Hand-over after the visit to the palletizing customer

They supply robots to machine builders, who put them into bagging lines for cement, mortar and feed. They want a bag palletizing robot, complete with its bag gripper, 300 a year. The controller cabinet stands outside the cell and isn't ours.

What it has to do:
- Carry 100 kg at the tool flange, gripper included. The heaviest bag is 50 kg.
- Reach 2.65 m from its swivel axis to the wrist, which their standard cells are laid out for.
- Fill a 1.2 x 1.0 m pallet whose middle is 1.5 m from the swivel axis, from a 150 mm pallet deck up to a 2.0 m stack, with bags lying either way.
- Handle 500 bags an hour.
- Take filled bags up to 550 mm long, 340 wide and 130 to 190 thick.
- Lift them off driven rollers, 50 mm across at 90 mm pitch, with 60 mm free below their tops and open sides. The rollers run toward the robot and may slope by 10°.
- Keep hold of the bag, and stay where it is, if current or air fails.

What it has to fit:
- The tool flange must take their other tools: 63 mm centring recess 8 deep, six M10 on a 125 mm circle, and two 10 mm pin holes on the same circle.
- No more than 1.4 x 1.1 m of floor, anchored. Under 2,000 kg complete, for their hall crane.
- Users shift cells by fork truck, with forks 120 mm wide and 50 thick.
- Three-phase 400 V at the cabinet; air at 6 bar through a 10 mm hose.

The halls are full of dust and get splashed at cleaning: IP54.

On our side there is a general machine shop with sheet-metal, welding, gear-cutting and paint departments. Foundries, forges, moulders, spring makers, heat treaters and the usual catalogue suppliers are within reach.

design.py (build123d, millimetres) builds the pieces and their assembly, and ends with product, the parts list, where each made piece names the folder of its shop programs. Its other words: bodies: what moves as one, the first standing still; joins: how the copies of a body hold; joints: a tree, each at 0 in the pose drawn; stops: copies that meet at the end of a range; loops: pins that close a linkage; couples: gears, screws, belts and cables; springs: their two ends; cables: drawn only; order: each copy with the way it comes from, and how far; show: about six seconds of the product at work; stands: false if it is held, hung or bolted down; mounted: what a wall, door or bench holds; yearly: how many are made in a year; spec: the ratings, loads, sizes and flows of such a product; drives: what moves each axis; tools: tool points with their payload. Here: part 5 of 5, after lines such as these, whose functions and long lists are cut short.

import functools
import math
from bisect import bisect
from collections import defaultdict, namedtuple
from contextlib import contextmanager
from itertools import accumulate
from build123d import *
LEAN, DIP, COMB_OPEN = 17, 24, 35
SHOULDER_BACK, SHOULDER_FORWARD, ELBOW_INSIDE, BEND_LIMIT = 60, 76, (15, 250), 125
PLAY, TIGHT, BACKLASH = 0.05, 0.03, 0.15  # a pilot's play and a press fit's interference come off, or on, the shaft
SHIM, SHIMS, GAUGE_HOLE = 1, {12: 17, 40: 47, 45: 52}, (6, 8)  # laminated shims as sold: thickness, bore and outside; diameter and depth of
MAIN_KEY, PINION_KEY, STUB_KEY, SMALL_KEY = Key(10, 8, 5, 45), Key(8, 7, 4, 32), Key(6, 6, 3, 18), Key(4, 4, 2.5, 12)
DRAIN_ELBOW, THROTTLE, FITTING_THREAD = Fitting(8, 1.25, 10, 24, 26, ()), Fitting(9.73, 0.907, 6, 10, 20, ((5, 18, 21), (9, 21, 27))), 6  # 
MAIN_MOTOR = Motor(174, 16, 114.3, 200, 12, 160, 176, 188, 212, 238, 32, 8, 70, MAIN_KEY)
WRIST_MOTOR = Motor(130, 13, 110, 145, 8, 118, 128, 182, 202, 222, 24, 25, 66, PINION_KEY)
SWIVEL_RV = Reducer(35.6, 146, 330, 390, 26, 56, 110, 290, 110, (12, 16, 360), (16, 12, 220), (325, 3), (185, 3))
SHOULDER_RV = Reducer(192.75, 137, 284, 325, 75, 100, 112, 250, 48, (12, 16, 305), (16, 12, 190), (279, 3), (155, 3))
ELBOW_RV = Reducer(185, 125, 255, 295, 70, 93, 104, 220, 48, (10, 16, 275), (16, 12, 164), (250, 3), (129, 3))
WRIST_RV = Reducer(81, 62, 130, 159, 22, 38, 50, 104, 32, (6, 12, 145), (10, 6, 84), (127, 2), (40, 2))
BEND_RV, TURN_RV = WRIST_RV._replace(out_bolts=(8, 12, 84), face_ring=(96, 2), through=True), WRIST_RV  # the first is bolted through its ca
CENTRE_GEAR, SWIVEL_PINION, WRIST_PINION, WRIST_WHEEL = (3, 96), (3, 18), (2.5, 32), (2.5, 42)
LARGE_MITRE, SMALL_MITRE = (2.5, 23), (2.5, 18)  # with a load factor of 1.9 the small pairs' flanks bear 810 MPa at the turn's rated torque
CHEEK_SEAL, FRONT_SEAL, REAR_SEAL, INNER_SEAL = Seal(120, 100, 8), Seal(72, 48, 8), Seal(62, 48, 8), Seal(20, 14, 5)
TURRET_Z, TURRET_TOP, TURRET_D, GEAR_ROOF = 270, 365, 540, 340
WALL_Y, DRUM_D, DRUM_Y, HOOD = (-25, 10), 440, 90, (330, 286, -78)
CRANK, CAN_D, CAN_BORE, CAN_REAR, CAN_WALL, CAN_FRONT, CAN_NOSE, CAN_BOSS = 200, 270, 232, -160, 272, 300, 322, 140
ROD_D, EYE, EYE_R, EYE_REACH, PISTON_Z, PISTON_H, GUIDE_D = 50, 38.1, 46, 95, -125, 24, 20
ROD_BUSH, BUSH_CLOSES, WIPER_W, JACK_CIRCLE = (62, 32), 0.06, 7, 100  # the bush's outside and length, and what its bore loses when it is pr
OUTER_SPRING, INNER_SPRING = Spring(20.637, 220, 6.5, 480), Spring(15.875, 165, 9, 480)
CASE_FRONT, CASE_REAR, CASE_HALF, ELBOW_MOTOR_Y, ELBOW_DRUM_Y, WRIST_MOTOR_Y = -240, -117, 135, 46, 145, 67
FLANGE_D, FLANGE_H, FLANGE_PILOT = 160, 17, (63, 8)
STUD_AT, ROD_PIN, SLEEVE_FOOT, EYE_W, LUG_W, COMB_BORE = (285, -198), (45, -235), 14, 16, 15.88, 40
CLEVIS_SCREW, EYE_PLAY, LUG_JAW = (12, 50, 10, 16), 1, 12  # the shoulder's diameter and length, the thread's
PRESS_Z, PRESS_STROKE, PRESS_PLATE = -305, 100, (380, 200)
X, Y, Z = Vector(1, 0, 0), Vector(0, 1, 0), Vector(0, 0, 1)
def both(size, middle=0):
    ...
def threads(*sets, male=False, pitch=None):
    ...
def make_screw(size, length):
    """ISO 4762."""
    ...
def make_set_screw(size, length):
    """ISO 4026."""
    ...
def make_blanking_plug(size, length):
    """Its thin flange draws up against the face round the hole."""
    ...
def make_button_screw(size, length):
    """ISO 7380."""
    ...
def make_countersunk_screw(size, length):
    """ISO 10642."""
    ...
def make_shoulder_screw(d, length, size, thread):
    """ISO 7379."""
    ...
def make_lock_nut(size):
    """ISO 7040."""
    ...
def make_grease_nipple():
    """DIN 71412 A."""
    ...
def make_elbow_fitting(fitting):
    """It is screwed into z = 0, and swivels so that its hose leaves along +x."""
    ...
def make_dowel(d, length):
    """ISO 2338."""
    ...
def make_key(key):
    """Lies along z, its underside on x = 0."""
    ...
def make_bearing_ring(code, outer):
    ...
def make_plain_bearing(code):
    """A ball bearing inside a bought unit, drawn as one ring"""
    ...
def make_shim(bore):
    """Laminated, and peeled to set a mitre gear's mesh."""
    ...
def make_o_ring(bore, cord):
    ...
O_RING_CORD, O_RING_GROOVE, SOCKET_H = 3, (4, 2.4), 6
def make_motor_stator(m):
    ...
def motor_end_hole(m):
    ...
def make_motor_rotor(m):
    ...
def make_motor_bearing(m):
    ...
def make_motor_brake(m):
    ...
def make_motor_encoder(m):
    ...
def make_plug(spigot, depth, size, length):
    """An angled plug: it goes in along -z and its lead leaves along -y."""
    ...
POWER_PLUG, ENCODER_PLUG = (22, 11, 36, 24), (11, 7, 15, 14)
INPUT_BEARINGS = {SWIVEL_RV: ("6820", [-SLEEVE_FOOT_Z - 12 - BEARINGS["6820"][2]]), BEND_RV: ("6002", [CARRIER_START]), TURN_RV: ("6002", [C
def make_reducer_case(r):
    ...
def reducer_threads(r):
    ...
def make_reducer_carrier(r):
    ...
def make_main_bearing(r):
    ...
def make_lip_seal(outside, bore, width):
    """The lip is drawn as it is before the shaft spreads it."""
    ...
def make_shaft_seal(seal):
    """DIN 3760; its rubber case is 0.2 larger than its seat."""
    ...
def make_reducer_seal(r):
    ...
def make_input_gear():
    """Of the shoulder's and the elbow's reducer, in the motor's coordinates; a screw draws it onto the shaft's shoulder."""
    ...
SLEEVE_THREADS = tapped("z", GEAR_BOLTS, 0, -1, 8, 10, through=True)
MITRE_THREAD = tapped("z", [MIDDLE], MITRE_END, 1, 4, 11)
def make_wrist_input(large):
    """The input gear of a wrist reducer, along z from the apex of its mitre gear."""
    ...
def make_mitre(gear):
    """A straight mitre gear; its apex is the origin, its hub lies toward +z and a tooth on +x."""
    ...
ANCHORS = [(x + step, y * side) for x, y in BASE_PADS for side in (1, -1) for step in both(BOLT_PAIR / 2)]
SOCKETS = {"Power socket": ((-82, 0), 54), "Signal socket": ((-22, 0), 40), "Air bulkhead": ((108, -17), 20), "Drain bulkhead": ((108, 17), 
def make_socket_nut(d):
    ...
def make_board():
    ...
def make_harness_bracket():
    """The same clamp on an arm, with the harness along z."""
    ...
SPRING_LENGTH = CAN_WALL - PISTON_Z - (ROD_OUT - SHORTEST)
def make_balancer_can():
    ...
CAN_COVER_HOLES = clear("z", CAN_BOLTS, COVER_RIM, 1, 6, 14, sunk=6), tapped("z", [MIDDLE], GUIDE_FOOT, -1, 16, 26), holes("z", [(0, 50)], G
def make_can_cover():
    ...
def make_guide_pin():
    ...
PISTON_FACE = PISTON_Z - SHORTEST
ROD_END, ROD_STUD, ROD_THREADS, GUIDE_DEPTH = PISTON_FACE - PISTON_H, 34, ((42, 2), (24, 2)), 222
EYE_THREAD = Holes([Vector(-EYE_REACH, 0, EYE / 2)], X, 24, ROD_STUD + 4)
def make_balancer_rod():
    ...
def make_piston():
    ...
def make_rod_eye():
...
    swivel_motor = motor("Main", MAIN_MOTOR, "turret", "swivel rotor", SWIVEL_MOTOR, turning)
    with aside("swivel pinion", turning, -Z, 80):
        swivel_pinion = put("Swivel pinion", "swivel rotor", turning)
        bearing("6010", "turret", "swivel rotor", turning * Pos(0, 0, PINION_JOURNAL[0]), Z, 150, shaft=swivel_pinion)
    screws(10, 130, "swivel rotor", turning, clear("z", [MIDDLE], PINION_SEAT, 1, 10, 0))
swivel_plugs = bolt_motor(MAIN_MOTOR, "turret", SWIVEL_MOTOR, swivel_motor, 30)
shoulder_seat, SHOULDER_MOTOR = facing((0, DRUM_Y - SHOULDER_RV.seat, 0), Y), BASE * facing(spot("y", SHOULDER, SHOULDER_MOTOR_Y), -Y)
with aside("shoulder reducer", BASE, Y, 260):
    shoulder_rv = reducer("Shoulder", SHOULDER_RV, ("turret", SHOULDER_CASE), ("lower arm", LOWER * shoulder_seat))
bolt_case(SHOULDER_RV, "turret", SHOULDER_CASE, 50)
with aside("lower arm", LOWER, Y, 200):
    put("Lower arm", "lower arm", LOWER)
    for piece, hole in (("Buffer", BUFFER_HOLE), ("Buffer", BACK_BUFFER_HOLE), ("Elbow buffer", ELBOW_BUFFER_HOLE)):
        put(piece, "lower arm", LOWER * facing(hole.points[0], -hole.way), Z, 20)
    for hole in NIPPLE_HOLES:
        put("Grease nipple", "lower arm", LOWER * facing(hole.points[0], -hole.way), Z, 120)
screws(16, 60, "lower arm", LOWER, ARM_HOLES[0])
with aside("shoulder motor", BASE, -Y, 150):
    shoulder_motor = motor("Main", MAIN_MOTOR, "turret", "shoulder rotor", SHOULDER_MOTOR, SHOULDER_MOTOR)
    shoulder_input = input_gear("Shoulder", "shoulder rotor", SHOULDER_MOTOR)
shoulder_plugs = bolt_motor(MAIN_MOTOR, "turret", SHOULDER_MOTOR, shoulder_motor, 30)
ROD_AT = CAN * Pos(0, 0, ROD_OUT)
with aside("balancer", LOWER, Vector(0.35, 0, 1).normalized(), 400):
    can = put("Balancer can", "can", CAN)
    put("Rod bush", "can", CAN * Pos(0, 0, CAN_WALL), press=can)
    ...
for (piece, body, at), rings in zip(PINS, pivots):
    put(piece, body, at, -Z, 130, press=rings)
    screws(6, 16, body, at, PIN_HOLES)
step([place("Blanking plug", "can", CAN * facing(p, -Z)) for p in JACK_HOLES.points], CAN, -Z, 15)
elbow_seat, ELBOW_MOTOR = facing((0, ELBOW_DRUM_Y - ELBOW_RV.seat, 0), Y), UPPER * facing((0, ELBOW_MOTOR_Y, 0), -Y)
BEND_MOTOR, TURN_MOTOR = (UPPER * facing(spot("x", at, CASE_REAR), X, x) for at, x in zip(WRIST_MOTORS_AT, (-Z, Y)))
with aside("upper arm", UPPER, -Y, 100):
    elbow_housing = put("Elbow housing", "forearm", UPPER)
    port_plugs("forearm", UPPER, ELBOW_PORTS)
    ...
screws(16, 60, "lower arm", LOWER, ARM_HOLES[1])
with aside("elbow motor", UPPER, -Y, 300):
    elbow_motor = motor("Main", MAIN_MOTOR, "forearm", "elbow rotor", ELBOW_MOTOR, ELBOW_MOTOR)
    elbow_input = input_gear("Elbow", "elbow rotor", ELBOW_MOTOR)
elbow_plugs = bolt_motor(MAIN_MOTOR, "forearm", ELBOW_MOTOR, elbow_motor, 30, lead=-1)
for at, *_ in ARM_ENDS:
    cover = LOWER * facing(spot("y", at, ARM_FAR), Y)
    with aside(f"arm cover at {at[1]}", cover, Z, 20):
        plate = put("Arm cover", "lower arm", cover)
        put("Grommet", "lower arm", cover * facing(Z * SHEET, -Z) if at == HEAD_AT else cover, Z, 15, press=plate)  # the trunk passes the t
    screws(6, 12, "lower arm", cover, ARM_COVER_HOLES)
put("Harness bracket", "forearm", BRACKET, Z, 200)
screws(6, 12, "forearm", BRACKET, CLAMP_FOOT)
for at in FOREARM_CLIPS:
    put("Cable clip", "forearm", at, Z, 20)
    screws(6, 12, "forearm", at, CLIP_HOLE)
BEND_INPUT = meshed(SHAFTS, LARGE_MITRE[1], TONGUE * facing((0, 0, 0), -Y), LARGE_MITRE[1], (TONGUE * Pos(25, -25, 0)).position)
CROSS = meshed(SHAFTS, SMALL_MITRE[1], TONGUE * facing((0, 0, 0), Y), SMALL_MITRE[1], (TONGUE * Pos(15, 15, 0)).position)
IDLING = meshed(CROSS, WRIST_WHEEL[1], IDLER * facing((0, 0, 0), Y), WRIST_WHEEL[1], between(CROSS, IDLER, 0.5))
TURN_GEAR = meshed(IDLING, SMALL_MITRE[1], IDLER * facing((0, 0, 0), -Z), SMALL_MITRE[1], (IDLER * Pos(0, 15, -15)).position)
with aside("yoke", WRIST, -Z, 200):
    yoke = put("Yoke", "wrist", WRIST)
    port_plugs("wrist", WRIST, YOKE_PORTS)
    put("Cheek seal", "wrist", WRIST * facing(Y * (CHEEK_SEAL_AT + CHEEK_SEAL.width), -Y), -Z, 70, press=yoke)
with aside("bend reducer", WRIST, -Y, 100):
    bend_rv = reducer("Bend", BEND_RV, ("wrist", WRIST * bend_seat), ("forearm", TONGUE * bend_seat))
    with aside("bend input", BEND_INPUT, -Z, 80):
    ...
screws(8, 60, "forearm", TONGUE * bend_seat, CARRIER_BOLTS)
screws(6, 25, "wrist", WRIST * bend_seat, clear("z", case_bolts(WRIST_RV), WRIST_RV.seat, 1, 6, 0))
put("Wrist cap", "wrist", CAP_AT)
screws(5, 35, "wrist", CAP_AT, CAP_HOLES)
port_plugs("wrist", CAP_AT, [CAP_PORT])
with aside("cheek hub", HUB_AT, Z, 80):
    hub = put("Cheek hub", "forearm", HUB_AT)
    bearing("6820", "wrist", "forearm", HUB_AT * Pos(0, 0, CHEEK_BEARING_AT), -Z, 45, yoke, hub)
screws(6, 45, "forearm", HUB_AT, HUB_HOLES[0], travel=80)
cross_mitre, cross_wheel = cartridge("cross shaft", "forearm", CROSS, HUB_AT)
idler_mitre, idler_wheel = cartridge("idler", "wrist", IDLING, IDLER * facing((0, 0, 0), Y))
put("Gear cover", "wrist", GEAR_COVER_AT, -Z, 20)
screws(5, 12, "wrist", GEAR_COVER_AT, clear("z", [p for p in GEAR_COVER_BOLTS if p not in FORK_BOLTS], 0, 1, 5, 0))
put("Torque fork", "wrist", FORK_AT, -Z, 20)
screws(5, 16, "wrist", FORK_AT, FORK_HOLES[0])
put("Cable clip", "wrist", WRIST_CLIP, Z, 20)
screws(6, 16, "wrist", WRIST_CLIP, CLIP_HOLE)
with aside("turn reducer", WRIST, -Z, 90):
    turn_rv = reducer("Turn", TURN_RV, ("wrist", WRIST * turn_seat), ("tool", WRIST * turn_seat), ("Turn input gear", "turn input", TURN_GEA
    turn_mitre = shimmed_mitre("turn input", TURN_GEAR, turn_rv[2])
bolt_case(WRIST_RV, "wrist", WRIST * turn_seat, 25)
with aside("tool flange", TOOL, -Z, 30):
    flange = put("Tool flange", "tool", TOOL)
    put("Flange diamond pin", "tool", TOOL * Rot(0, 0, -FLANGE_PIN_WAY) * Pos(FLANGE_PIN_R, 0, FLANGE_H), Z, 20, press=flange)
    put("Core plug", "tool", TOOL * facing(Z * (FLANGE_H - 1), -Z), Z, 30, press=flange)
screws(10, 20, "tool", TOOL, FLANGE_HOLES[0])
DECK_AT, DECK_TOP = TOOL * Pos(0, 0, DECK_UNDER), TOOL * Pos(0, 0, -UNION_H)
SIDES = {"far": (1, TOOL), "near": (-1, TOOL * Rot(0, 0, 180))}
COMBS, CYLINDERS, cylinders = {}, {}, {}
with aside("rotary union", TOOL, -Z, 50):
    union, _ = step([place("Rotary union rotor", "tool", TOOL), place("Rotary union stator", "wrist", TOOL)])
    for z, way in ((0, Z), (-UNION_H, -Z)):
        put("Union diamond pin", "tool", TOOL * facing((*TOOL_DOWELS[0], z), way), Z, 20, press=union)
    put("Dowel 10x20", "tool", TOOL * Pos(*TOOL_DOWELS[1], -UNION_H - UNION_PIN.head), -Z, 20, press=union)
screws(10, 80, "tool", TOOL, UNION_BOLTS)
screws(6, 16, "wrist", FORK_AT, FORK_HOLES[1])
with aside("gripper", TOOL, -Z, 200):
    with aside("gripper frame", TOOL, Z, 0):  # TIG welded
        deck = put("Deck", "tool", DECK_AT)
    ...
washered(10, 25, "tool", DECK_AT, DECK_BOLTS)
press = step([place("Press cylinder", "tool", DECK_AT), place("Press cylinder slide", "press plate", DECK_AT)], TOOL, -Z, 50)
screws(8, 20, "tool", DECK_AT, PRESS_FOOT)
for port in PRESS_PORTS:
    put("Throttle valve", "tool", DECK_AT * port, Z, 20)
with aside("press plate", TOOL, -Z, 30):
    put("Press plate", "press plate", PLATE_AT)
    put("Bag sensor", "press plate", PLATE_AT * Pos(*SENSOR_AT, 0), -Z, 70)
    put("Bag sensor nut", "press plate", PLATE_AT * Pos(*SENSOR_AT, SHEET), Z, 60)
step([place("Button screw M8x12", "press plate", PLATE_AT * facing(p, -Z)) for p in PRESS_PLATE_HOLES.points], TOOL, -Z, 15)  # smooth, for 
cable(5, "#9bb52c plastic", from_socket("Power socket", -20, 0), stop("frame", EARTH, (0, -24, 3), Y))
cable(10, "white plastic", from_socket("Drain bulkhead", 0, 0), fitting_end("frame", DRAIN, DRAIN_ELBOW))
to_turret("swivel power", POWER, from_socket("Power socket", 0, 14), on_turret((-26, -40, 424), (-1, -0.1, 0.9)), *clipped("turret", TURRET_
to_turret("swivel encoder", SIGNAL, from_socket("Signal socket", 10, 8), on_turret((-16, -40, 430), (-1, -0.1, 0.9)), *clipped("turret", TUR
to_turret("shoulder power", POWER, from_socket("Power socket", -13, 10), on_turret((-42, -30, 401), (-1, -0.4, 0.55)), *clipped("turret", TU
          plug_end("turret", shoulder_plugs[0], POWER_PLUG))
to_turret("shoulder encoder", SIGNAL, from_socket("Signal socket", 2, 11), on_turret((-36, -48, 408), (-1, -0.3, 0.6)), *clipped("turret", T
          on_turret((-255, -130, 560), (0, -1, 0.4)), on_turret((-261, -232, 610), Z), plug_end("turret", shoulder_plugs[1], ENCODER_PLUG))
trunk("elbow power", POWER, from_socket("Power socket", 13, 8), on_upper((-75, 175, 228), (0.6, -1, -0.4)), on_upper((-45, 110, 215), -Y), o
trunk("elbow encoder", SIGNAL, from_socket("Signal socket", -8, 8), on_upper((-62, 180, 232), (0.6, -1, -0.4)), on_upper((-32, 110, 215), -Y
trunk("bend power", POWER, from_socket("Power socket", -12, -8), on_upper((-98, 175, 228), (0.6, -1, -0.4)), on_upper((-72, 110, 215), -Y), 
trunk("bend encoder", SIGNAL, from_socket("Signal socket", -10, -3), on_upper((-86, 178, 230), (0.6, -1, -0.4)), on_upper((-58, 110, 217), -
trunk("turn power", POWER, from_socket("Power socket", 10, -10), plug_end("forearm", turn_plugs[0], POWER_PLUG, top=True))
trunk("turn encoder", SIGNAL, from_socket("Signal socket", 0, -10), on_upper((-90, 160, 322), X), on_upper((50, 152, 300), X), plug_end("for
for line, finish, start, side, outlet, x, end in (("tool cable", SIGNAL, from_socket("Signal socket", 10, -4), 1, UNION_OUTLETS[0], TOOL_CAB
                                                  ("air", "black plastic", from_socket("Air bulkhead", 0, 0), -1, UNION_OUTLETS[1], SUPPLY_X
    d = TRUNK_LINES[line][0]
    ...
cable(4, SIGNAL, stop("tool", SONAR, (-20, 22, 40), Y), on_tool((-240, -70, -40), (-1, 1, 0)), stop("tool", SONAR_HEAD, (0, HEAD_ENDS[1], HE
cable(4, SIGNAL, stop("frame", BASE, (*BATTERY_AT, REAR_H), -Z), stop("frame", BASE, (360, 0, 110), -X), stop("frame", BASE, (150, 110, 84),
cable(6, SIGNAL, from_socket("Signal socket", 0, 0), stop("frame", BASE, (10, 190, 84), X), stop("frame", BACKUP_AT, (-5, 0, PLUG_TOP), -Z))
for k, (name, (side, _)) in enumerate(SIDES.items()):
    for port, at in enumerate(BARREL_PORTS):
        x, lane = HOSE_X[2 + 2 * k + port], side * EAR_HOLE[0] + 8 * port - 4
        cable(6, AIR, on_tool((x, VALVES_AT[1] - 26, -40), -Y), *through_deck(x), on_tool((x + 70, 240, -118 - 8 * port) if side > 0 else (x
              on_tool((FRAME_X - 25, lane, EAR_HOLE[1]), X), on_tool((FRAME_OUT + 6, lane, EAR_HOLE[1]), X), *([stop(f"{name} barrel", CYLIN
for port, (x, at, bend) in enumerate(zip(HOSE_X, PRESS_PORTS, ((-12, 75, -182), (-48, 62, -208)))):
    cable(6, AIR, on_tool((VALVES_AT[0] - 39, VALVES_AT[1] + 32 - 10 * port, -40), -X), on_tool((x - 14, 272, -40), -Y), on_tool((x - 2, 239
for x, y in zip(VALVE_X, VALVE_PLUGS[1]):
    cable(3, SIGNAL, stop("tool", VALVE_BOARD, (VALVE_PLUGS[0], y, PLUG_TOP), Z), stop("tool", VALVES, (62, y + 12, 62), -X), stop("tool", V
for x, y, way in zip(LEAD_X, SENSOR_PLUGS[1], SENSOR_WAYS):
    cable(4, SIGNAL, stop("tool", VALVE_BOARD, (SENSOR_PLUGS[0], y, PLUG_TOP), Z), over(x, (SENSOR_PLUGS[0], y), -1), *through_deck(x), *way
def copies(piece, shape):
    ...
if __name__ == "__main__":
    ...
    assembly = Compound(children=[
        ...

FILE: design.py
        *copies("Bearing 6010 outer", make_bearing_ring("6010", outer=True)),  # Bearing 6010 outer
        *copies("Bearing 6010 inner", make_bearing_ring("6010", outer=False)),  # Bearing 6010 inner
        *copies("Power plug", make_plug(*POWER_PLUG)),  # Power plug
        *copies("Encoder plug", make_plug(*ENCODER_PLUG)),  # Encoder plug
        *copies("Shoulder reducer case", make_reducer_case(SHOULDER_RV)),  # Shoulder reducer case
        *copies("Shoulder reducer carrier", make_reducer_carrier(SHOULDER_RV)),  # Shoulder reducer carrier
        *copies("Shoulder input gear", make_input_gear()),  # Shoulder input gear
        *copies("Shoulder reducer seal", make_reducer_seal(SHOULDER_RV)),  # Shoulder reducer seal
        *copies("Shoulder main bearing", make_main_bearing(SHOULDER_RV)),  # Shoulder main bearing
        *copies("Lower arm", make_lower_arm()),  # Lower arm
        *copies("Buffer", make_buffer(40, 10)),  # Buffer
        *copies("Elbow buffer", make_buffer(25, 8)),  # Elbow buffer
        *copies("Grease nipple", make_grease_nipple()),  # Grease nipple
        *copies("Balancer can", make_balancer_can()),  # Balancer can
        *copies("Rod bush", make_rod_bush()),  # Rod bush
        *copies("Rod wiper", make_lip_seal(ROD_BUSH[0], ROD_D - PLAY, WIPER_W)),  # Rod wiper
        *copies("Outer spring", make_spring(OUTER_SPRING)),  # Outer spring
        *copies("Inner spring", make_spring(INNER_SPRING)),  # Inner spring
        *copies("Balancer rod", make_balancer_rod()),  # Balancer rod
        *copies("Piston", make_piston()),  # Piston
        *copies("Rod eye", make_rod_eye()),  # Rod eye
        *copies("Can cover", make_can_cover()),  # Can cover
        *copies("Guide pin", make_guide_pin()),  # Guide pin
        *copies("Trunnion pin", make_trunnion_pin()),  # Trunnion pin
        *copies("Crank pin", make_crank_pin()),  # Crank pin
        *copies("Blanking plug", make_blanking_plug(12, 10)),  # Blanking plug
        *copies("Elbow housing", make_elbow_housing()),  # Elbow housing
        *copies("Forearm", make_forearm()),  # Forearm
        *copies("Drive tube", make_drive_tube()),  # Drive tube
        *copies("Shaft steady", make_shaft_steady()),  # Shaft steady
        *copies("Tube stub", make_tube_stub()),  # Tube stub
        *copies("Gear stub", make_gear_stub()),  # Gear stub
        *copies("Shim 40", make_shim(40)),  # Shim 40
        *copies("Circlip", make_circlip()),  # Circlip
        *copies("Front tube seal", make_shaft_seal(FRONT_SEAL)),  # Front tube seal
        *copies("Rear tube seal", make_shaft_seal(REAR_SEAL)),  # Rear tube seal
        *copies("Inner shaft seal", make_shaft_seal(INNER_SEAL)),  # Inner shaft seal
        *copies("Bearing 6008 outer", make_bearing_ring("6008", outer=True)),  # Bearing 6008 outer
        *copies("Bearing 6008 inner", make_bearing_ring("6008", outer=False)),  # Bearing 6008 inner
        *copies("Large mitre gear", make_mitre(LARGE_MITRE)),  # Large mitre gear
        *copies("Inner shaft", make_inner_shaft()),  # Inner shaft
        *copies("Shaft nose", make_shaft_nose()),  # Shaft nose
        *copies("Shaft tail", make_shaft_tail()),  # Shaft tail
        *copies("Bearing 6801 outer", make_bearing_ring("6801", outer=True)),  # Bearing 6801 outer
        *copies("Bearing 6801 inner", make_bearing_ring("6801", outer=False)),  # Bearing 6801 inner
        *copies("Pair spacer", make_spacer("Pair spacer")),  # Pair spacer
        *copies("Shim 12", make_shim(12)),  # Shim 12
        *copies("Small mitre gear", make_mitre(SMALL_MITRE)),  # Small mitre gear
        *copies("Bearing retainer", make_bearing_retainer()),  # Bearing retainer
        *copies("Bend wheel", make_bend_wheel()),  # Bend wheel
        *copies("Rear spacer", make_spacer("Rear spacer")),  # Rear spacer
        *copies("Turn wheel", make_turn_wheel()),  # Turn wheel
        *copies("Wheel washer", make_wheel_washer()),  # Wheel washer
        *copies("Wrist housing", make_wrist_housing()),  # Wrist housing
        *copies("Wrist motor stator", make_motor_stator(WRIST_MOTOR)),  # Wrist motor stator
        *copies("Wrist motor rotor", make_motor_rotor(WRIST_MOTOR)),  # Wrist motor rotor
        *copies("Wrist motor brake", make_motor_brake(WRIST_MOTOR)),  # Wrist motor brake
        *copies("Wrist motor encoder", make_motor_encoder(WRIST_MOTOR)),  # Wrist motor encoder
        *copies("Wrist motor bearing", make_motor_bearing(WRIST_MOTOR)),  # Wrist motor bearing
        *copies("Wrist motor O-ring", make_o_ring(round(WRIST_MOTOR.pilot) + 6, O_RING_CORD)),  # Wrist motor O-ring
        *copies("Wrist pinion", make_wrist_pinion()),  # Wrist pinion
        *copies("End washer", make_end_washer()),  # End washer
        *copies("Elbow reducer case", make_reducer_case(ELBOW_RV)),  # Elbow reducer case
        *copies("Elbow reducer carrier", make_reducer_carrier(ELBOW_RV)),  # Elbow reducer carrier
        *copies("Elbow input gear", make_input_gear()),  # Elbow input gear
        *copies("Elbow reducer seal", make_reducer_seal(ELBOW_RV)),  # Elbow reducer seal
        *copies("Elbow main bearing", make_main_bearing(ELBOW_RV)),  # Elbow main bearing
        *copies("Arm cover", make_arm_cover()),  # Arm cover
        *copies("Grommet", make_grommet()),  # Grommet
        *copies("Harness bracket", make_harness_bracket()),  # Harness bracket
        *copies("Cable clip", make_cable_clip()),  # Cable clip
        *copies("Yoke", make_yoke()),  # Yoke
        *copies("Cheek seal", make_shaft_seal(CHEEK_SEAL)),  # Cheek seal
        *copies("Bend reducer case", make_reducer_case(BEND_RV)),  # Bend reducer case
        *copies("Bend reducer carrier", make_reducer_carrier(BEND_RV)),  # Bend reducer carrier
        *copies("Bend input gear", make_wrist_input(large=True)),  # Bend input gear
        *copies("Bend reducer seal", make_reducer_seal(BEND_RV)),  # Bend reducer seal
        *copies("Bend main bearing", make_main_bearing(BEND_RV)),  # Bend main bearing
        *copies("Bend input bearing", make_plain_bearing("6002")),  # Bend input bearing
        *copies("Shim 45", make_shim(45)),  # Shim 45
        *copies("Bearing 6909 outer", make_bearing_ring("6909", outer=True)),  # Bearing 6909 outer
        *copies("Bearing 6909 inner", make_bearing_ring("6909", outer=False)),  # Bearing 6909 inner
        *copies("Wrist cap", make_wrist_cap()),  # Wrist cap
        *copies("Cheek hub", make_cheek_hub()),  # Cheek hub
        *copies("Bearing 6820 outer", make_bearing_ring("6820", outer=True)),  # Bearing 6820 outer
        *copies("Bearing 6820 inner", make_bearing_ring("6820", outer=False)),  # Bearing 6820 inner
        *copies("Bearing sleeve", make_bearing_sleeve()),  # Bearing sleeve
        *copies("Bearing 6001 outer", make_bearing_ring("6001", outer=True)),  # Bearing 6001 outer
        *copies("Bearing 6001 inner", make_bearing_ring("6001", outer=False)),  # Bearing 6001 inner
        *copies("Cross shaft", make_cross_shaft()),  # Cross shaft
        *copies("Gear cover", make_gear_cover()),  # Gear cover
        *copies("Torque fork", make_torque_fork()),  # Torque fork
        *copies("Turn reducer case", make_reducer_case(TURN_RV)),  # Turn reducer case

        *copies("Turn reducer carrier", make_reducer_carrier(TURN_RV)),  # Turn reducer carrier
        *copies("Turn input gear", make_wrist_input(large=False)),  # Turn input gear
        *copies("Turn reducer seal", make_reducer_seal(TURN_RV)),  # Turn reducer seal
        *copies("Turn main bearing", make_main_bearing(TURN_RV)),  # Turn main bearing
        *copies("Turn input bearing", make_plain_bearing("6002")),  # Turn input bearing
        *copies("Tool flange", make_tool_flange()),  # Tool flange
        *copies("Core plug", make_core_plug()),  # Core plug
        *copies("Rotary union rotor", make_union_rotor()),  # Rotary union rotor
        *copies("Rotary union stator", make_union_stator()),  # Rotary union stator
        *copies("Deck", make_deck()),  # Deck
        *copies("Frame side", make_frame_side()),  # Frame side
        *copies("Cross channel", make_cross_channel()),  # Cross channel
        *copies("Edge grommet", make_port_grommet(DECK_PORTS[0], (6, HOSE_X), (10, [SUPPLY_X]))),  # Edge grommet
        *copies("Lead grommet", make_port_grommet(DECK_PORTS[1], (4, LEAD_X), (7, [TOOL_CABLE_X]))),  # Lead grommet
        *copies("Valve block", make_valve_block()),  # Valve block
        *copies("Valve board", make_board()),  # Valve board
        *copies("Cover post", make_cover_post()),  # Cover post
        *copies("Valve cover", make_valve_cover()),  # Valve cover
        *copies("Cover end", make_cover_end()),  # Cover end
        *copies("Cover seal", make_cover_seal()),  # Cover seal
        *copies("Height sensor", make_height_sensor()),  # Height sensor
        *copies("Sonar head", make_sonar_head()),  # Sonar head
        *copies("Hose post", make_hose_post()),  # Hose post
        *copies("Hose clamp", make_hose_clamp()),  # Hose clamp
        *copies("Guide bar", make_guide_bar()),  # Guide bar
        *copies("Guide hanger", make_guide_hanger()),  # Guide hanger
        *copies("Guide plate", make_guide_plate()),  # Guide plate
        *copies("Flange bearing", make_flange_bearing()),  # Flange bearing
        *copies("Flange bearing insert", make_bearing_insert()),  # Flange bearing insert
        *copies("Comb bar", make_comb_bar()),  # Comb bar
        *copies("Comb arm", make_comb_arm()),  # Comb arm
        *copies("Rod lug", make_rod_lug()),  # Rod lug
        *copies("Tine holder", make_tine_holder()),  # Tine holder
        *copies("Tine", make_tine()),  # Tine
        *copies("Comb shaft", make_comb_shaft()),  # Comb shaft
        *copies("Comb cylinder", make_cylinder_barrel()),  # Comb cylinder
        *copies("Comb cylinder rod", make_cylinder_rod()),  # Comb cylinder rod
        *copies("Pivot sleeve", make_pivot_sleeve()),  # Pivot sleeve
        *copies("Clevis screw", make_shoulder_screw(*CLEVIS_SCREW)),  # Clevis screw
        *copies("Throttle valve", make_elbow_fitting(THROTTLE)),  # Throttle valve
        *copies("Press cylinder", make_press_body()),  # Press cylinder
        *copies("Press cylinder slide", make_press_slide()),  # Press cylinder slide
        *copies("Press plate", make_press_plate()),  # Press plate
        *copies("Bag sensor", make_bag_sensor()),  # Bag sensor
        *copies("Bag sensor nut", make_socket_nut(18)),  # Bag sensor nut
        *copies("Button screw M8x12", make_button_screw(8, 12)),  # Button screw M8x12
        *copies("Countersunk screw M8x30", make_countersunk_screw(8, 30)),  # Countersunk screw M8x30
        *copies("Lock nut M8", make_lock_nut(8)),  # Lock nut M8
        *copies("Lock nut M10", make_lock_nut(10)),  # Lock nut M10
        *copies("Dowel 4x8", make_dowel(4, 8)),  # Dowel 4x8
        *copies("Dowel 6x16", make_dowel(6, 16)),  # Dowel 6x16
        *copies("Dowel 10x20", make_dowel(10, 20)),  # Dowel 10x20
        *copies("Key 4x12", make_key(SMALL_KEY)),  # Key 4x12
        *copies("Key 6x18", make_key(STUB_KEY)),  # Key 6x18
        *copies("Key 8x32", make_key(PINION_KEY)),  # Key 8x32
        *copies("Key 10x45", make_key(MAIN_KEY)),  # Key 10x45
        *copies("O-ring 40x2", make_o_ring(40, 2)),  # O-ring 40x2
        *copies("O-ring 96x2", make_o_ring(96, 2)),  # O-ring 96x2
        *copies("O-ring 127x2", make_o_ring(127, 2)),  # O-ring 127x2
        *copies("O-ring 129x3", make_o_ring(129, 3)),  # O-ring 129x3
        *copies("O-ring 155x3", make_o_ring(155, 3)),  # O-ring 155x3
        *copies("O-ring 185x3", make_o_ring(185, 3)),  # O-ring 185x3
        *copies("O-ring 250x3", make_o_ring(250, 3)),  # O-ring 250x3
        *copies("O-ring 279x3", make_o_ring(279, 3)),  # O-ring 279x3
        *copies("O-ring 325x3", make_o_ring(325, 3)),  # O-ring 325x3
        *copies("Screw M3x12", make_screw(3, 12)),  # Screw M3x12
        *copies("Screw M4x12", make_screw(4, 12)),  # Screw M4x12
        *copies("Screw M5x12", make_screw(5, 12)),  # Screw M5x12
        *copies("Screw M5x16", make_screw(5, 16)),  # Screw M5x16
        *copies("Screw M5x20", make_screw(5, 20)),  # Screw M5x20
        *copies("Screw M5x30", make_screw(5, 30)),  # Screw M5x30
        *copies("Screw M5x35", make_screw(5, 35)),  # Screw M5x35
        *copies("Screw M6x12", make_screw(6, 12)),  # Screw M6x12
        *copies("Screw M6x16", make_screw(6, 16)),  # Screw M6x16
        *copies("Screw M6x20", make_screw(6, 20)),  # Screw M6x20
        *copies("Screw M6x25", make_screw(6, 25)),  # Screw M6x25
        *copies("Screw M6x45", make_screw(6, 45)),  # Screw M6x45
        *copies("Screw M8x20", make_screw(8, 20)),  # Screw M8x20
        *copies("Screw M8x25", make_screw(8, 25)),  # Screw M8x25
        *copies("Screw M8x35", make_screw(8, 35)),  # Screw M8x35
        *copies("Screw M8x40", make_screw(8, 40)),  # Screw M8x40
        *copies("Screw M8x60", make_screw(8, 60)),  # Screw M8x60
        *copies("Screw M10x20", make_screw(10, 20)),  # Screw M10x20
        *copies("Screw M10x25", make_screw(10, 25)),  # Screw M10x25
        *copies("Screw M10x45", make_screw(10, 45)),  # Screw M10x45
        *copies("Screw M10x60", make_screw(10, 60)),  # Screw M10x60
        *copies("Screw M10x80", make_screw(10, 80)),  # Screw M10x80
        *copies("Screw M10x130", make_screw(10, 130)),  # Screw M10x130
        *copies("Screw M12x30", make_screw(12, 30)),  # Screw M12x30
        *copies("Screw M12x45", make_screw(12, 45)),  # Screw M12x45
        *copies("Screw M12x50", make_screw(12, 50)),  # Screw M12x50
        *copies("Screw M16x55", make_screw(16, 55)),  # Screw M16x55
        *copies("Screw M16x60", make_screw(16, 60)),  # Screw M16x60
        *copies("Screw M20x65", make_screw(20, 65)),  # Screw M20x65
        *copies("Set screw M4x6", make_set_screw(4, 6)),  # Set screw M4x6
        *copies("Set screw M5x12", make_set_screw(5, 12)),  # Set screw M5x12
        *copies("Set screw M5x20", make_set_screw(5, 20)),  # Set screw M5x20
        *copies("Set screw M6x6", make_set_screw(6, 6)),  # Set screw M6x6
        *copies("Set screw M8x8", make_set_screw(8, 8)),  # Set screw M8x8
        *copies("Set screw M12x12", make_set_screw(12, 12)),  # Set screw M12x12
        *copies("Washer M8", make_washer(8)),  # Washer M8
        *copies("Washer M20", make_washer(20)),  # Washer M20
        *copies("Hard washer M8", make_washer(8)),  # Hard washer M8
        *copies("Hard washer M10", make_washer(10)),  # Hard washer M10
        *copies("Hard washer M12", make_washer(12)),  # Hard washer M12
    ])


# ================================================================ product
WHITE, BLACK, GREY, STEEL, BRIGHT, BLUE, LIGHT_GREY = "#efece6 paint", "#1c1c1e paint", "#8e908f paint", "steel", "#c9cbcd aluminium", "#1f4796 paint", "#8b8c8d paint"
S235, C45, ALLOY, DUCTILE, A356, AL6061, AL5052 = "mild steel S235", "steel C45", "alloy steel 42CrMo4", "ductile iron", "aluminium A356", "aluminium 6061-T6", "aluminium 5052-H32"
MADE = [(S235, GREY, "Pedestal floor, Pedestal side, Pedestal end, Pedestal top, Fork tube"), ("cast iron", BLACK, "Base"), (S235, "#3b3b3d paint", "Rear cover, Socket plate"),
        (DUCTILE, WHITE, "Turret, Lower arm, Elbow housing, Balancer can"), (A356, WHITE, "Forearm, Wrist housing, Yoke"), (S235, WHITE, "Can cover, Arm cover, Gear cover"), (S235, "blackened steel", "Bearing retainer"), (AL6061, WHITE, "Wrist cap"), (C45, WHITE, "Tool flange"),
        (ALLOY, STEEL, "Centre gear, Swivel pinion, Wrist pinion, Bend wheel, Turn wheel"), (C45, "blackened steel", "Trunnion pin, Crank pin, Rod eye, End washer, Wheel washer, Pivot sleeve"),
        (C45, STEEL, "Balancer rod, Piston, Shaft nose, Shaft tail, Cross shaft, Tube stub, Gear stub, Pair spacer, Rear spacer, Bearing sleeve, Cheek hub, Comb shaft"), ("structural steel S355", STEEL, "Cable tube, Drive tube, Inner shaft"),
        ("phosphor bronze", "bronze", "Rod bush, Guide pin"), ("spring steel", "blackened steel", "Outer spring, Inner spring"), ("acetal (POM)", "white plastic", "Shaft steady"),
        (S235, BLACK, "Torque fork"), (AL5052, LIGHT_GREY, "Deck, Frame side, Guide hanger, Guide plate, Comb arm, Press plate, Valve cover, Cover end"), (AL6061, LIGHT_GREY, "Cross channel, Guide bar, Comb bar"),
        (AL6061, BLUE, "Tine holder, Rod lug"), ("structural steel S355", BLACK, "Tine"), (AL6061, BRIGHT, "Cover post, Hose post"), ("FR4", "green plastic", "Backup board, Valve board")]
pieces = {name: {"folder": name.lower().replace(" ", "_"), "material": material, "finish": finish} for material, finish, names in MADE for name in names.split(", ")}


def thread(male, d, pitch, a, b):
    return {"male": male, "d": d, "pitch": pitch, "from": list(a), "to": list(b)}


def buy(piece, name, finish, material, grams, *lists):
    pieces[piece] = {"bought": name, "finish": finish, "material": material, "grams": grams, **({"threads": [t for some in lists for t in some]} if lists else {})}


pieces["Balancer rod"]["threads"] = [thread(True, *ROD_THREADS[0], Z * ROD_END, Z * (PISTON_FACE - 5)), thread(True, *ROD_THREADS[1], Z * (5 - EYE_REACH), Z * (ROD_STUD - EYE_REACH))]
pieces["Piston"]["threads"] = [thread(False, *ROD_THREADS[0], Z * 0, Z * PISTON_H)]
pieces["Rod eye"]["threads"] = [thread(False, *ROD_THREADS[1], EYE_THREAD.points[0], EYE_THREAD.points[0] + X * EYE_THREAD.depth)]
pieces["Guide pin"]["threads"] = [thread(True, 16, 2, Z * -22, Z * -5)]
pieces["Can cover"]["threads"] = threads(CAN_COVER_HOLES[1])
for name in PLACES:
    kind, _, size = name.rpartition(" ")
    if standard := {"Screw": "ISO4762", "Set screw": "ISO4026", "Button screw": "ISO7380", "Countersunk screw": "ISO10642", "Lock nut": "ISO7040", "O-ring": "ORING", "Dowel": "ISO2338", "Washer": "ISO7089"}.get(kind):
        pieces[name] = {"bought": f"{standard} {size}"}
for k, grams in ((MAIN_KEY, 27), (PINION_KEY, 13), (STUB_KEY, 5), (SMALL_KEY, 1.5)):
    buy(f"Key {k.width}x{k.length}", f"parallel key DIN 6885 A {k.width} x {k.height} x {k.length}", STEEL, "steel", grams)
for part in ("outer", "inner"):
    pieces[f"Bearing 6801 {part}"] = {"bought": "BEARING 6801"}
    buy(f"Bearing 6001 {part}", "ball bearing 6001 C3, 12 x 28 x 8", STEEL, "steel", 15 if part == "outer" else 7)
    buy(f"Bearing 6008 {part}", "ball bearing 6008-2RS, 40 x 68 x 15", STEEL, "steel", 130 if part == "outer" else 60)
    buy(f"Bearing 6010 {part}", "ball bearing 6010, 50 x 80 x 16", STEEL, "steel", 175 if part == "outer" else 85)
    buy(f"Bearing 6909 {part}", "open ball bearing 6909 C3, 45 x 68 x 12", STEEL, "steel", 88 if part == "outer" else 42)
    buy(f"Bearing 6820 {part}", "thin-section ball bearing 6820-2RS, 100 x 125 x 13", STEEL, "steel", 210 if part == "outer" else 100)
for size, m, rating, grams in (("Main", MAIN_MOTOR, "4.5 kW, 16 A, 25 N m rated, 75 peak, 44 held by its brake", (17500, 7500, 2900, 1300, 200)), ("Wrist", WRIST_MOTOR, "2.5 kW, 8 N m rated, 24 peak", (6400, 2700, 1200, 600, 130))):
    name = f"AC servo motor 400 V {rating}, up to 4000 rpm, {m.flange} flange, with shaft seal, 24 V brake and absolute encoder"
    for part, finish, mass in zip(("stator", "rotor", "brake", "encoder", "bearing"), ("#262628 paint", STEEL, "blackened steel", BRIGHT, STEEL), grams):
        buy(f"{size} motor {part}", name, finish, "aluminium" if part == "encoder" else "steel", mass, *([threads(motor_end_hole(m))] if part == "rotor" else []))
    pieces[f"{size} motor O-ring"] = {"bought": f"ORING {round(m.pilot) + 6}x{O_RING_CORD}"}
for size, r, rating, inputs, grams in (("Swivel", SWIVEL_RV, "hollow cycloidal reducer 3136 N m", ["Swivel input sleeve"], (21000, 44000, 2500, 3500, 150)),
                                       ("Shoulder", SHOULDER_RV, "cycloidal reducer 4900 N m", ["Shoulder input gear"], (14000, 37500, 820, 2300, 110)),
                                       ("Elbow", ELBOW_RV, "cycloidal reducer 3724 N m", ["Elbow input gear"], (11000, 28500, 820, 1700, 90)),
                                       ("Bend", BEND_RV, "through-bolted cycloidal reducer 412 N m", ["Bend input gear"], (1900, 3600, 440, 240, 15)),
                                       ("Turn", TURN_RV, "cycloidal reducer 412 N m", ["Turn input gear"], (1900, 3600, 200, 240, 15))):
    name = f"{rating}, ratio {r.ratio}, with main bearings and input gear" + (f" in {INPUT_BEARINGS[r][0]} ball bearings" if r in INPUT_BEARINGS else "")
    if r in INPUT_BEARINGS:
        buy(f"{size} input bearing", name, STEEL, "steel", 310 if r is SWIVEL_RV else 30)
    buy(f"{size} reducer case", name, WHITE if size in ("Shoulder", "Elbow") else "blackened steel", "steel", grams[0])
    buy(f"{size} reducer carrier", name, "blackened steel", "steel", grams[1], *([] if r.through else [threads(reducer_threads(r))]))
    for gear in inputs:
        buy(gear, name, STEEL, "steel", grams[2], *([threads(SLEEVE_THREADS)] if r is SWIVEL_RV else [threads(MITRE_THREAD)] if r is TURN_RV else []))
    buy(f"{size} main bearing", name, STEEL, "steel", grams[3])
    buy(f"{size} reducer seal", name, "black rubber", "rubber NBR", grams[4])
for name, (_, d) in {**SOCKETS, "Bag sensor": (0, 18)}.items():
    sold = {"Power socket": "keyed panel socket with gasket, IP65, 32 poles, 690 V 50 A", "Signal socket": "keyed panel socket with gasket, IP65, 48 poles, 50 V 3 A",
            "Bag sensor": "capacitive sensor M18, 24 V"}.get(name, "push-in bulkhead union M20 x 1 for 10 mm hose")
    buy(name, sold, "zinc steel", "brass", 4 * d, [thread(True, d, 1, Z * 0, Z * (45 if name == "Bag sensor" else -16))])
    buy(f"{name} nut", f"lock nut M{d} x 1", "zinc steel", "brass", d // 2, [thread(False, d, 1, Z * 0, Z * 5)])
buy("Large mitre gear", "case-hardened ground mitre gear, module 2.5, 23 teeth, hub and bore finished to drawing", STEEL, "steel", 200)
buy("Small mitre gear", "case-hardened ground mitre gear, module 2.5, 18 teeth, bore 12 with keyway", STEEL, "steel", 90)
for name, seal, grams in (("Cheek seal", CHEEK_SEAL, 45), ("Front tube seal", FRONT_SEAL, 30), ("Rear tube seal", REAR_SEAL, 18), ("Inner shaft seal", INNER_SEAL, 2)):
    buy(name, f"shaft seal DIN 3760 {seal.bore} x {seal.outside} x {seal.width}", "black rubber", "rubber NBR", grams)
for size, grams in ((8, 1.8), (10, 3.6), (12, 6.3)):
    buy(f"Hard washer M{size}", f"hardened washer ISO 7089 size {size}, 300 HV", "zinc steel", "steel", grams)
buy("Swivel lip seal", "shaft seal DIN 3760 85 x 110 x 12", "black rubber", "rubber NBR", 70)
buy("Rod wiper", "rod wiper 50 x 62 x 7", "black rubber", "rubber NBR", 12)
buy("Blanking plug", "flanged nylon blanking screw M12 x 10", "#efece6 plastic", "PA6", 1, [thread(True, 12, 1.75, Z * 0, Z * -10)])
for bore, outside in SHIMS.items():
    buy(f"Shim {bore}", f"laminated shim {bore} x {outside} x {SHIM}, in layers of 0.05", STEEL, "steel", bore // 10)
buy("Circlip", "circlip DIN 472, 68 x 2.5", "blackened steel", "spring steel", 19)
pieces["Circlip"]["flexible"] = True
buy("Power plug", "keyed push-pull motor plug, angled, 6 poles, 630 V 50 A", "black plastic", "PA6-GF30", 90)
buy("Encoder plug", "keyed push-pull encoder plug, angled, 10 poles", "dark grey plastic", "PA6-GF30", 15)
buy("Battery box", "6 V battery case with its alkaline cells", "black plastic", "ABS", 160)
buy("Board spacer", "nylon spacer 3.2 x 6 x 7", "white plastic", "PA6", 0.2)
buy("Grommet", "split sealing grommet for a 70 mm hole and 8 lines, IP54", "black rubber", "rubber NBR", 50)
buy("Edge grommet", "split sealing grommet for a 90 x 22 opening and 7 hoses, IP54", "black rubber", "rubber NBR", 25)
buy("Lead grommet", "split sealing grommet for a 90 x 22 opening and 6 cables, IP54", "black rubber", "rubber NBR", 27)
buy("Harness gland", "split compression gland with strain relief, for a 76 mm pipe and 12 lines, IP65", "black rubber", "rubber NBR", 260)
buy("Tube bush", "nylon throat bush for a 76 mm pipe", "black plastic", "PA6", 12)
buy("Base seal", "self-adhesive closed-cell foam sealing strip 12 x 4.5", "black rubber", "foam", 20)
buy("Cover seal", "self-adhesive closed-cell foam sealing strip 8 x 3", "dark grey rubber", "foam", 4)
buy("Drain cap", "rubber cap for a 20 mm spigot", "black rubber", "rubber NBR", 4)
buy("Grease nipple", "grease nipple DIN 71412 A, M8", "zinc steel", "steel", 4, [thread(True, 8, 1.25, Z * 0, Z * -5.5)])
for name, sold, fitting in (("Drain elbow", "swivelling push-in elbow M8 for 10 mm hose", DRAIN_ELBOW), ("Throttle valve", "one-way flow control valve G1/8, meter-out, with a lock nut and an elbow for 6 mm hose", THROTTLE)):
    buy(name, sold, "zinc steel", "brass", 22, [thread(True, fitting.thread, fitting.pitch, Z * 0, Z * -FITTING_THREAD)])
buy("Round pin", "hardened locating pin, shank 16 r6, round head 19.98", STEEL, "steel", 95)
buy("Diamond pin", "hardened locating pin, shank 16 r6, diamond head 19.95 with 2 mm lands", STEEL, "steel", 72)
buy("Flange diamond pin", "hardened locating pin, shank 5 r6, diamond head 5.95 with 1.2 mm lands", STEEL, "steel", 2)
buy("Union diamond pin", "hardened locating pin, shank 10 p6, diamond head 9.95 with 1.2 mm lands", STEEL, "steel", 10)
buy("Clevis screw", "shoulder screw ISO 7379, shoulder 12 x 50", "blackened steel", "steel", 68, [thread(True, 10, 1.5, Z * (-CLEVIS_SCREW[1] - 2), Z * -(CLEVIS_SCREW[1] + CLEVIS_SCREW[3]))])
UNION = "rotary union for a robot's flange, endless, 1 air passage of 10 bar and 10 slip rings of 60 V 2 A, IP54"
buy("Rotary union rotor", UNION, BLACK, "steel", 5400, threads(UNION_THREADS))
buy("Rotary union stator", UNION, BLACK, "aluminium", 1000, threads(STATOR_THREADS))
buy("Buffer", "rubber buffer 40 x 15 with M10 stud", "#d8d5cf plastic", "rubber NR", 45, [thread(True, 10, 1.5, Z * 0, Z * -16)])
buy("Elbow buffer", "rubber buffer 25 x 15 with M8 stud", "#d8d5cf plastic", "rubber NR", 20, [thread(True, 8, 1.25, Z * 0, Z * -16)])
buy("Harness clamp", "cushioned clamp for a 48 mm harness, on a foot", "zinc steel", "steel", 190)
buy("Harness bracket", "cushioned clamp for a 48 mm harness, on an arm", "zinc steel", "steel", 480)
buy("Earth lug", "ring terminal M6 for 6 mm2", "zinc steel", "copper", 3)
buy("Core plug", "core plug DIN 443, 24 mm", "zinc steel", "steel", 8)
buy("Cable clip", "rubber-lined P-clip 17 mm, a cable clamp to DIN 3016", "zinc steel", "steel", 18)
buy("Flange bearing", "flanged ball bearing UFL004, 20 mm", "#4a4b4d paint", "zinc", 130)
buy("Flange bearing insert", "flanged ball bearing UFL004, 20 mm", STEEL, "steel", 55)
COMB_CYLINDER = f"air cylinder {COMB_BORE} bore, double acting, 10 bar, with adjustable end cushions, eyes, a position transmitter and an 860 N lock at the extended end"
PRESS_CYLINDER = f"guided air cylinder 32 bore, {PRESS_STROKE} stroke, 10 bar, with a position transmitter"
buy("Comb cylinder", COMB_CYLINDER, BRIGHT, "aluminium", 560, threads(air_ports(BARREL_PORTS), pitch=THROTTLE.pitch))
buy("Comb cylinder rod", COMB_CYLINDER, "chrome", "steel", 260)
buy("Press cylinder", PRESS_CYLINDER, "#6c6d6f paint", "aluminium", 1700, threads(air_ports(PRESS_PORTS), pitch=THROTTLE.pitch))
buy("Press cylinder slide", PRESS_CYLINDER, "chrome", "steel", 900, threads(PRESS_THREADS))
buy("Valve block", "manifold with three 5/2 spring-return solenoid valves, 24 V 2.4 W, G1/8, a gasketed foot with the common silencer, and a 1 bar regulator for the press's down stroke", BRIGHT, "aluminium", 650)
buy("Height sensor", "ultrasonic distance sensor 24 V, 2.5 m, for a separate transducer", "#6c6d6f plastic", "PBT-GF30", 220)
buy("Sonar head", "ultrasonic transducer, 30 mm, 10 degree beam, on a lead", "#6c6d6f plastic", "PBT-GF30", 110)
buy("Hose clamp", "hose package clamp, 42 mm, on an M8 ball foot", "black plastic", "PA6-GF30", 240, [thread(True, 8, 1.25, Z * 0, Z * -14)])


def joint(name, on, moves, at, way=Z, kind="hinge", **more):
    return {"name": name, "type": kind, "on": on, "moves": moves, "at": list(at.position), "axis": list(toward(at, way)), **more}


def geared(follows, drive, ratio, follower, driver, **more):
    return {"follows": follows, "drive": drive, "ratio": ratio, "between": [follower, driver], **more}


def drive(name, parts, rated, peak, speed, **more):
    return {"joint": name, "by": parts[:2], "rated": rated, "peak": peak, "speed": speed, **more}


INSIDE, WRIST_RATIO = 90 - LEAN - DIP, -WRIST_WHEEL[1] / WRIST_PINION[1]


def pose(swivel, shoulder, elbow, turn):
    """A move that keeps the gripper plumb."""
    return {"swivel": swivel, "shoulder": shoulder, "elbow": elbow, "bend": -shoulder - elbow, "turn": turn}


product = {
    "name": "Five-axis bag palletizing robot on a pedestal",
    "yearly": 300,
    "pieces": pieces,
    "bodies": BODIES,
    # Inner rings, and outer rings that are shut in on both sides, are drawn size on size and are pressed by their seats' tolerances (k5, N7), but for the floating ones (G7); plugs latch in their sockets
    # Screws are 12.9 and take thread locker; port plugs take sealant, and the flat joints of covers and gear rooms liquid gasket
    # On aluminium, the screws of bell, nose, deck and cylinder pivots get 80 (M12), 23 (M8) and 46 N m (M10): 40, 17 and 27 kN, which is 130 MPa under their hardened washers.
    # The three main reducers run in grease; the wrist's wheels, mitre gears and reducers in sealed baths of ISO VG 150 oil, two thirds full.
    "joins": JOINS,

    "joints": [
        joint("swivel", "frame", "turret", BASE * Pos(0, 0, TURRET_Z), range=[-180, 180]),
        joint("shoulder", "turret", "lower arm", LOWER * Pos(0, DRUM_Y, 0), Y, range=[-SHOULDER_FORWARD - LEAN, SHOULDER_BACK - LEAN]),
        joint("elbow", "lower arm", "forearm", UPPER * Pos(0, ELBOW_DRUM_Y, 0), Y, range=[angle - INSIDE for angle in ELBOW_INSIDE]),
        joint("bend", "forearm", "wrist", WRIST, Y, range=list(both(BEND_LIMIT, 90 - DIP))),
        joint("turn", "wrist", "tool", TOOL * Pos(0, 0, FLANGE_H), range=[-360, 360]),
        joint("centre gear", "turret", "centre gear", CENTRE_AT), joint("swivel rotor", "turret", "swivel rotor", SWIVEL_MOTOR),
        joint("shoulder rotor", "turret", "shoulder rotor", SHOULDER_MOTOR), joint("elbow rotor", "forearm", "elbow rotor", ELBOW_MOTOR),
        joint("bend input", "forearm", "bend input", BEND_INPUT), joint("bend shaft", "forearm", "bend shaft", SHAFTS), joint("bend rotor", "forearm", "bend rotor", BEND_MOTOR),
        joint("turn input", "wrist", "turn input", TURN_GEAR), joint("idler", "wrist", "idler", IDLING), joint("cross shaft", "forearm", "cross shaft", CROSS),
        joint("turn shaft", "forearm", "turn shaft", SHAFTS), joint("turn rotor", "forearm", "turn rotor", TURN_MOTOR),
        joint("balancer swing", "turret", "can", CAN, Y), joint("balancer stroke", "can", "balancer rod", CAN, kind="slide"),
        *(j for name in SIDES for j in (joint(f"{name} comb", "tool", f"{name} comb", COMBS[name], X, range=[-COMB_OPEN, 0]), joint(f"{name} barrel", "tool", f"{name} barrel", CYLINDERS[name], X),
                                        joint(f"{name} rod", f"{name} barrel", f"{name} rod", CYLINDERS[name], kind="slide"))),
        joint("press", "tool", "press plate", DECK_AT, -Z, kind="slide", range=[0, PRESS_STROKE]),
    ],
    "loops": [{"between": ["balancer rod", "lower arm"], "at": list(ROD_AT.position), "axis": [0, 1, 0]},
              *({"between": [f"{name} rod", f"{name} comb"], "at": list((CYLINDERS[name] * Pos(0, 0, CYLINDER_IN)).position), "axis": [1, 0, 0]} for name in SIDES)],
    "stops": [*({"joint": "press", "at": end, "between": press[::-1]} for end in (0, PRESS_STROKE)),
              *({"joint": f"{name} comb", "at": end, "between": cylinders[name][::-1]} for name in SIDES for end in (-COMB_OPEN, 0))],
    "couples": [
        geared("centre gear", "swivel", -SWIVEL_RV.ratio, swivel_rv[2], swivel_rv[0], unit=True),
        geared("swivel rotor", "centre gear", -CENTRE_GEAR[1] / SWIVEL_PINION[1], swivel_pinion, centre_gear),
        geared("shoulder rotor", "shoulder", -SHOULDER_RV.ratio, shoulder_input, shoulder_rv[1], unit=True),
        geared("elbow rotor", "elbow", ELBOW_RV.ratio, elbow_input, elbow_rv[1], unit=True),
        geared("bend input", "bend", WRIST_RV.ratio - 1, bend_input, bend_rv[0], unit=True),
        geared("bend shaft", "bend input", -1, tube_mitre, bend_mitre),
        geared("bend rotor", "bend shaft", WRIST_RATIO, bend_pinion, bend_wheel),
        geared("turn input", "turn", -WRIST_RV.ratio, turn_rv[2], turn_rv[1], unit=True),
        geared("idler", "turn input", -1, idler_mitre, turn_mitre),
        geared("cross shaft", "idler", -1, cross_wheel, idler_wheel),  # it also turns with the bend, degree for degree, and the turn motor with it
        geared("turn shaft", "cross shaft", -1, shaft_mitre, cross_mitre),
        geared("turn rotor", "turn shaft", WRIST_RATIO, turn_pinion, turn_wheel),
    ],
    # The motor's torque times the ratio and 0.8, or the reducer's rating where that is less.
    # A shut comb holds 44 N m by air at 6 bar and 95 with its cylinder's lock; a 50 kg bag under the press asks 27.
    # Its exhaust throttles are set to 0.6 s a stroke, also when the current fails: 65 mm/s at the piston, and 0.16 J for the cushions, which take 1.2.
    "drives": [drive("swivel", swivel_motor, 3130, 7800, 110, brake=True), drive("shoulder", shoulder_motor, 3850, 11500, 110, brake=True), drive("elbow", elbow_motor, 3700, 9300, 110, brake=True),
               drive("bend", bend_motor, 412, 1029, 150, brake=True), drive("turn", turn_motor, 412, 1029, 220, brake=True, **{"with": "bend"}),
               *(drive(f"{name} comb", cylinders[name], 44, 44, 60) for name in SIDES), drive("press", press, 80, 80, 300)],
    "tools": [{"on": flange, "at": list(TOOL.position), "payload_kg": 100}],  # the gripper's own mass is part of the 100 kg, not on top of it
    "springs": [{"copy": name, "from": ["can", list((CAN * Pos(0, 0, CAN_WALL)).position)], "to": ["balancer rod", list((CAN * Pos(0, 0, CAN_WALL - SPRING_LENGTH)).position)]} for name in springs],
    "cables": CABLES,
    "order": STEPS[0],
    "show": [{"move": pose(0, -42, 10, 0), "seconds": 1.1}, {"move": {"near comb": -COMB_OPEN, "far comb": -COMB_OPEN, "press": 70}, "seconds": 0.6}, {"move": pose(15, -15, 12, 0), "seconds": 0.8},
             {"move": pose(75, -50, 32, 105), "seconds": 1.4}, {"move": {"near comb": 0, "far comb": 0, "press": 0}, "seconds": 0.6}, {"move": pose(0, 0, 0, 0), "seconds": 1.5}],
    "stands": False,
    "mounted": [floor],  # anchored to the floor, inside the cell's fence
    # IP54: foam strips seal base and valve box, a gland the cable tube, and grommets the lower arm and the deck's ports; both boards are varnished.
    "spec": {"grams": 1694000, "ip": 54, "mates": [[flange, "PCD 125"]]},
}
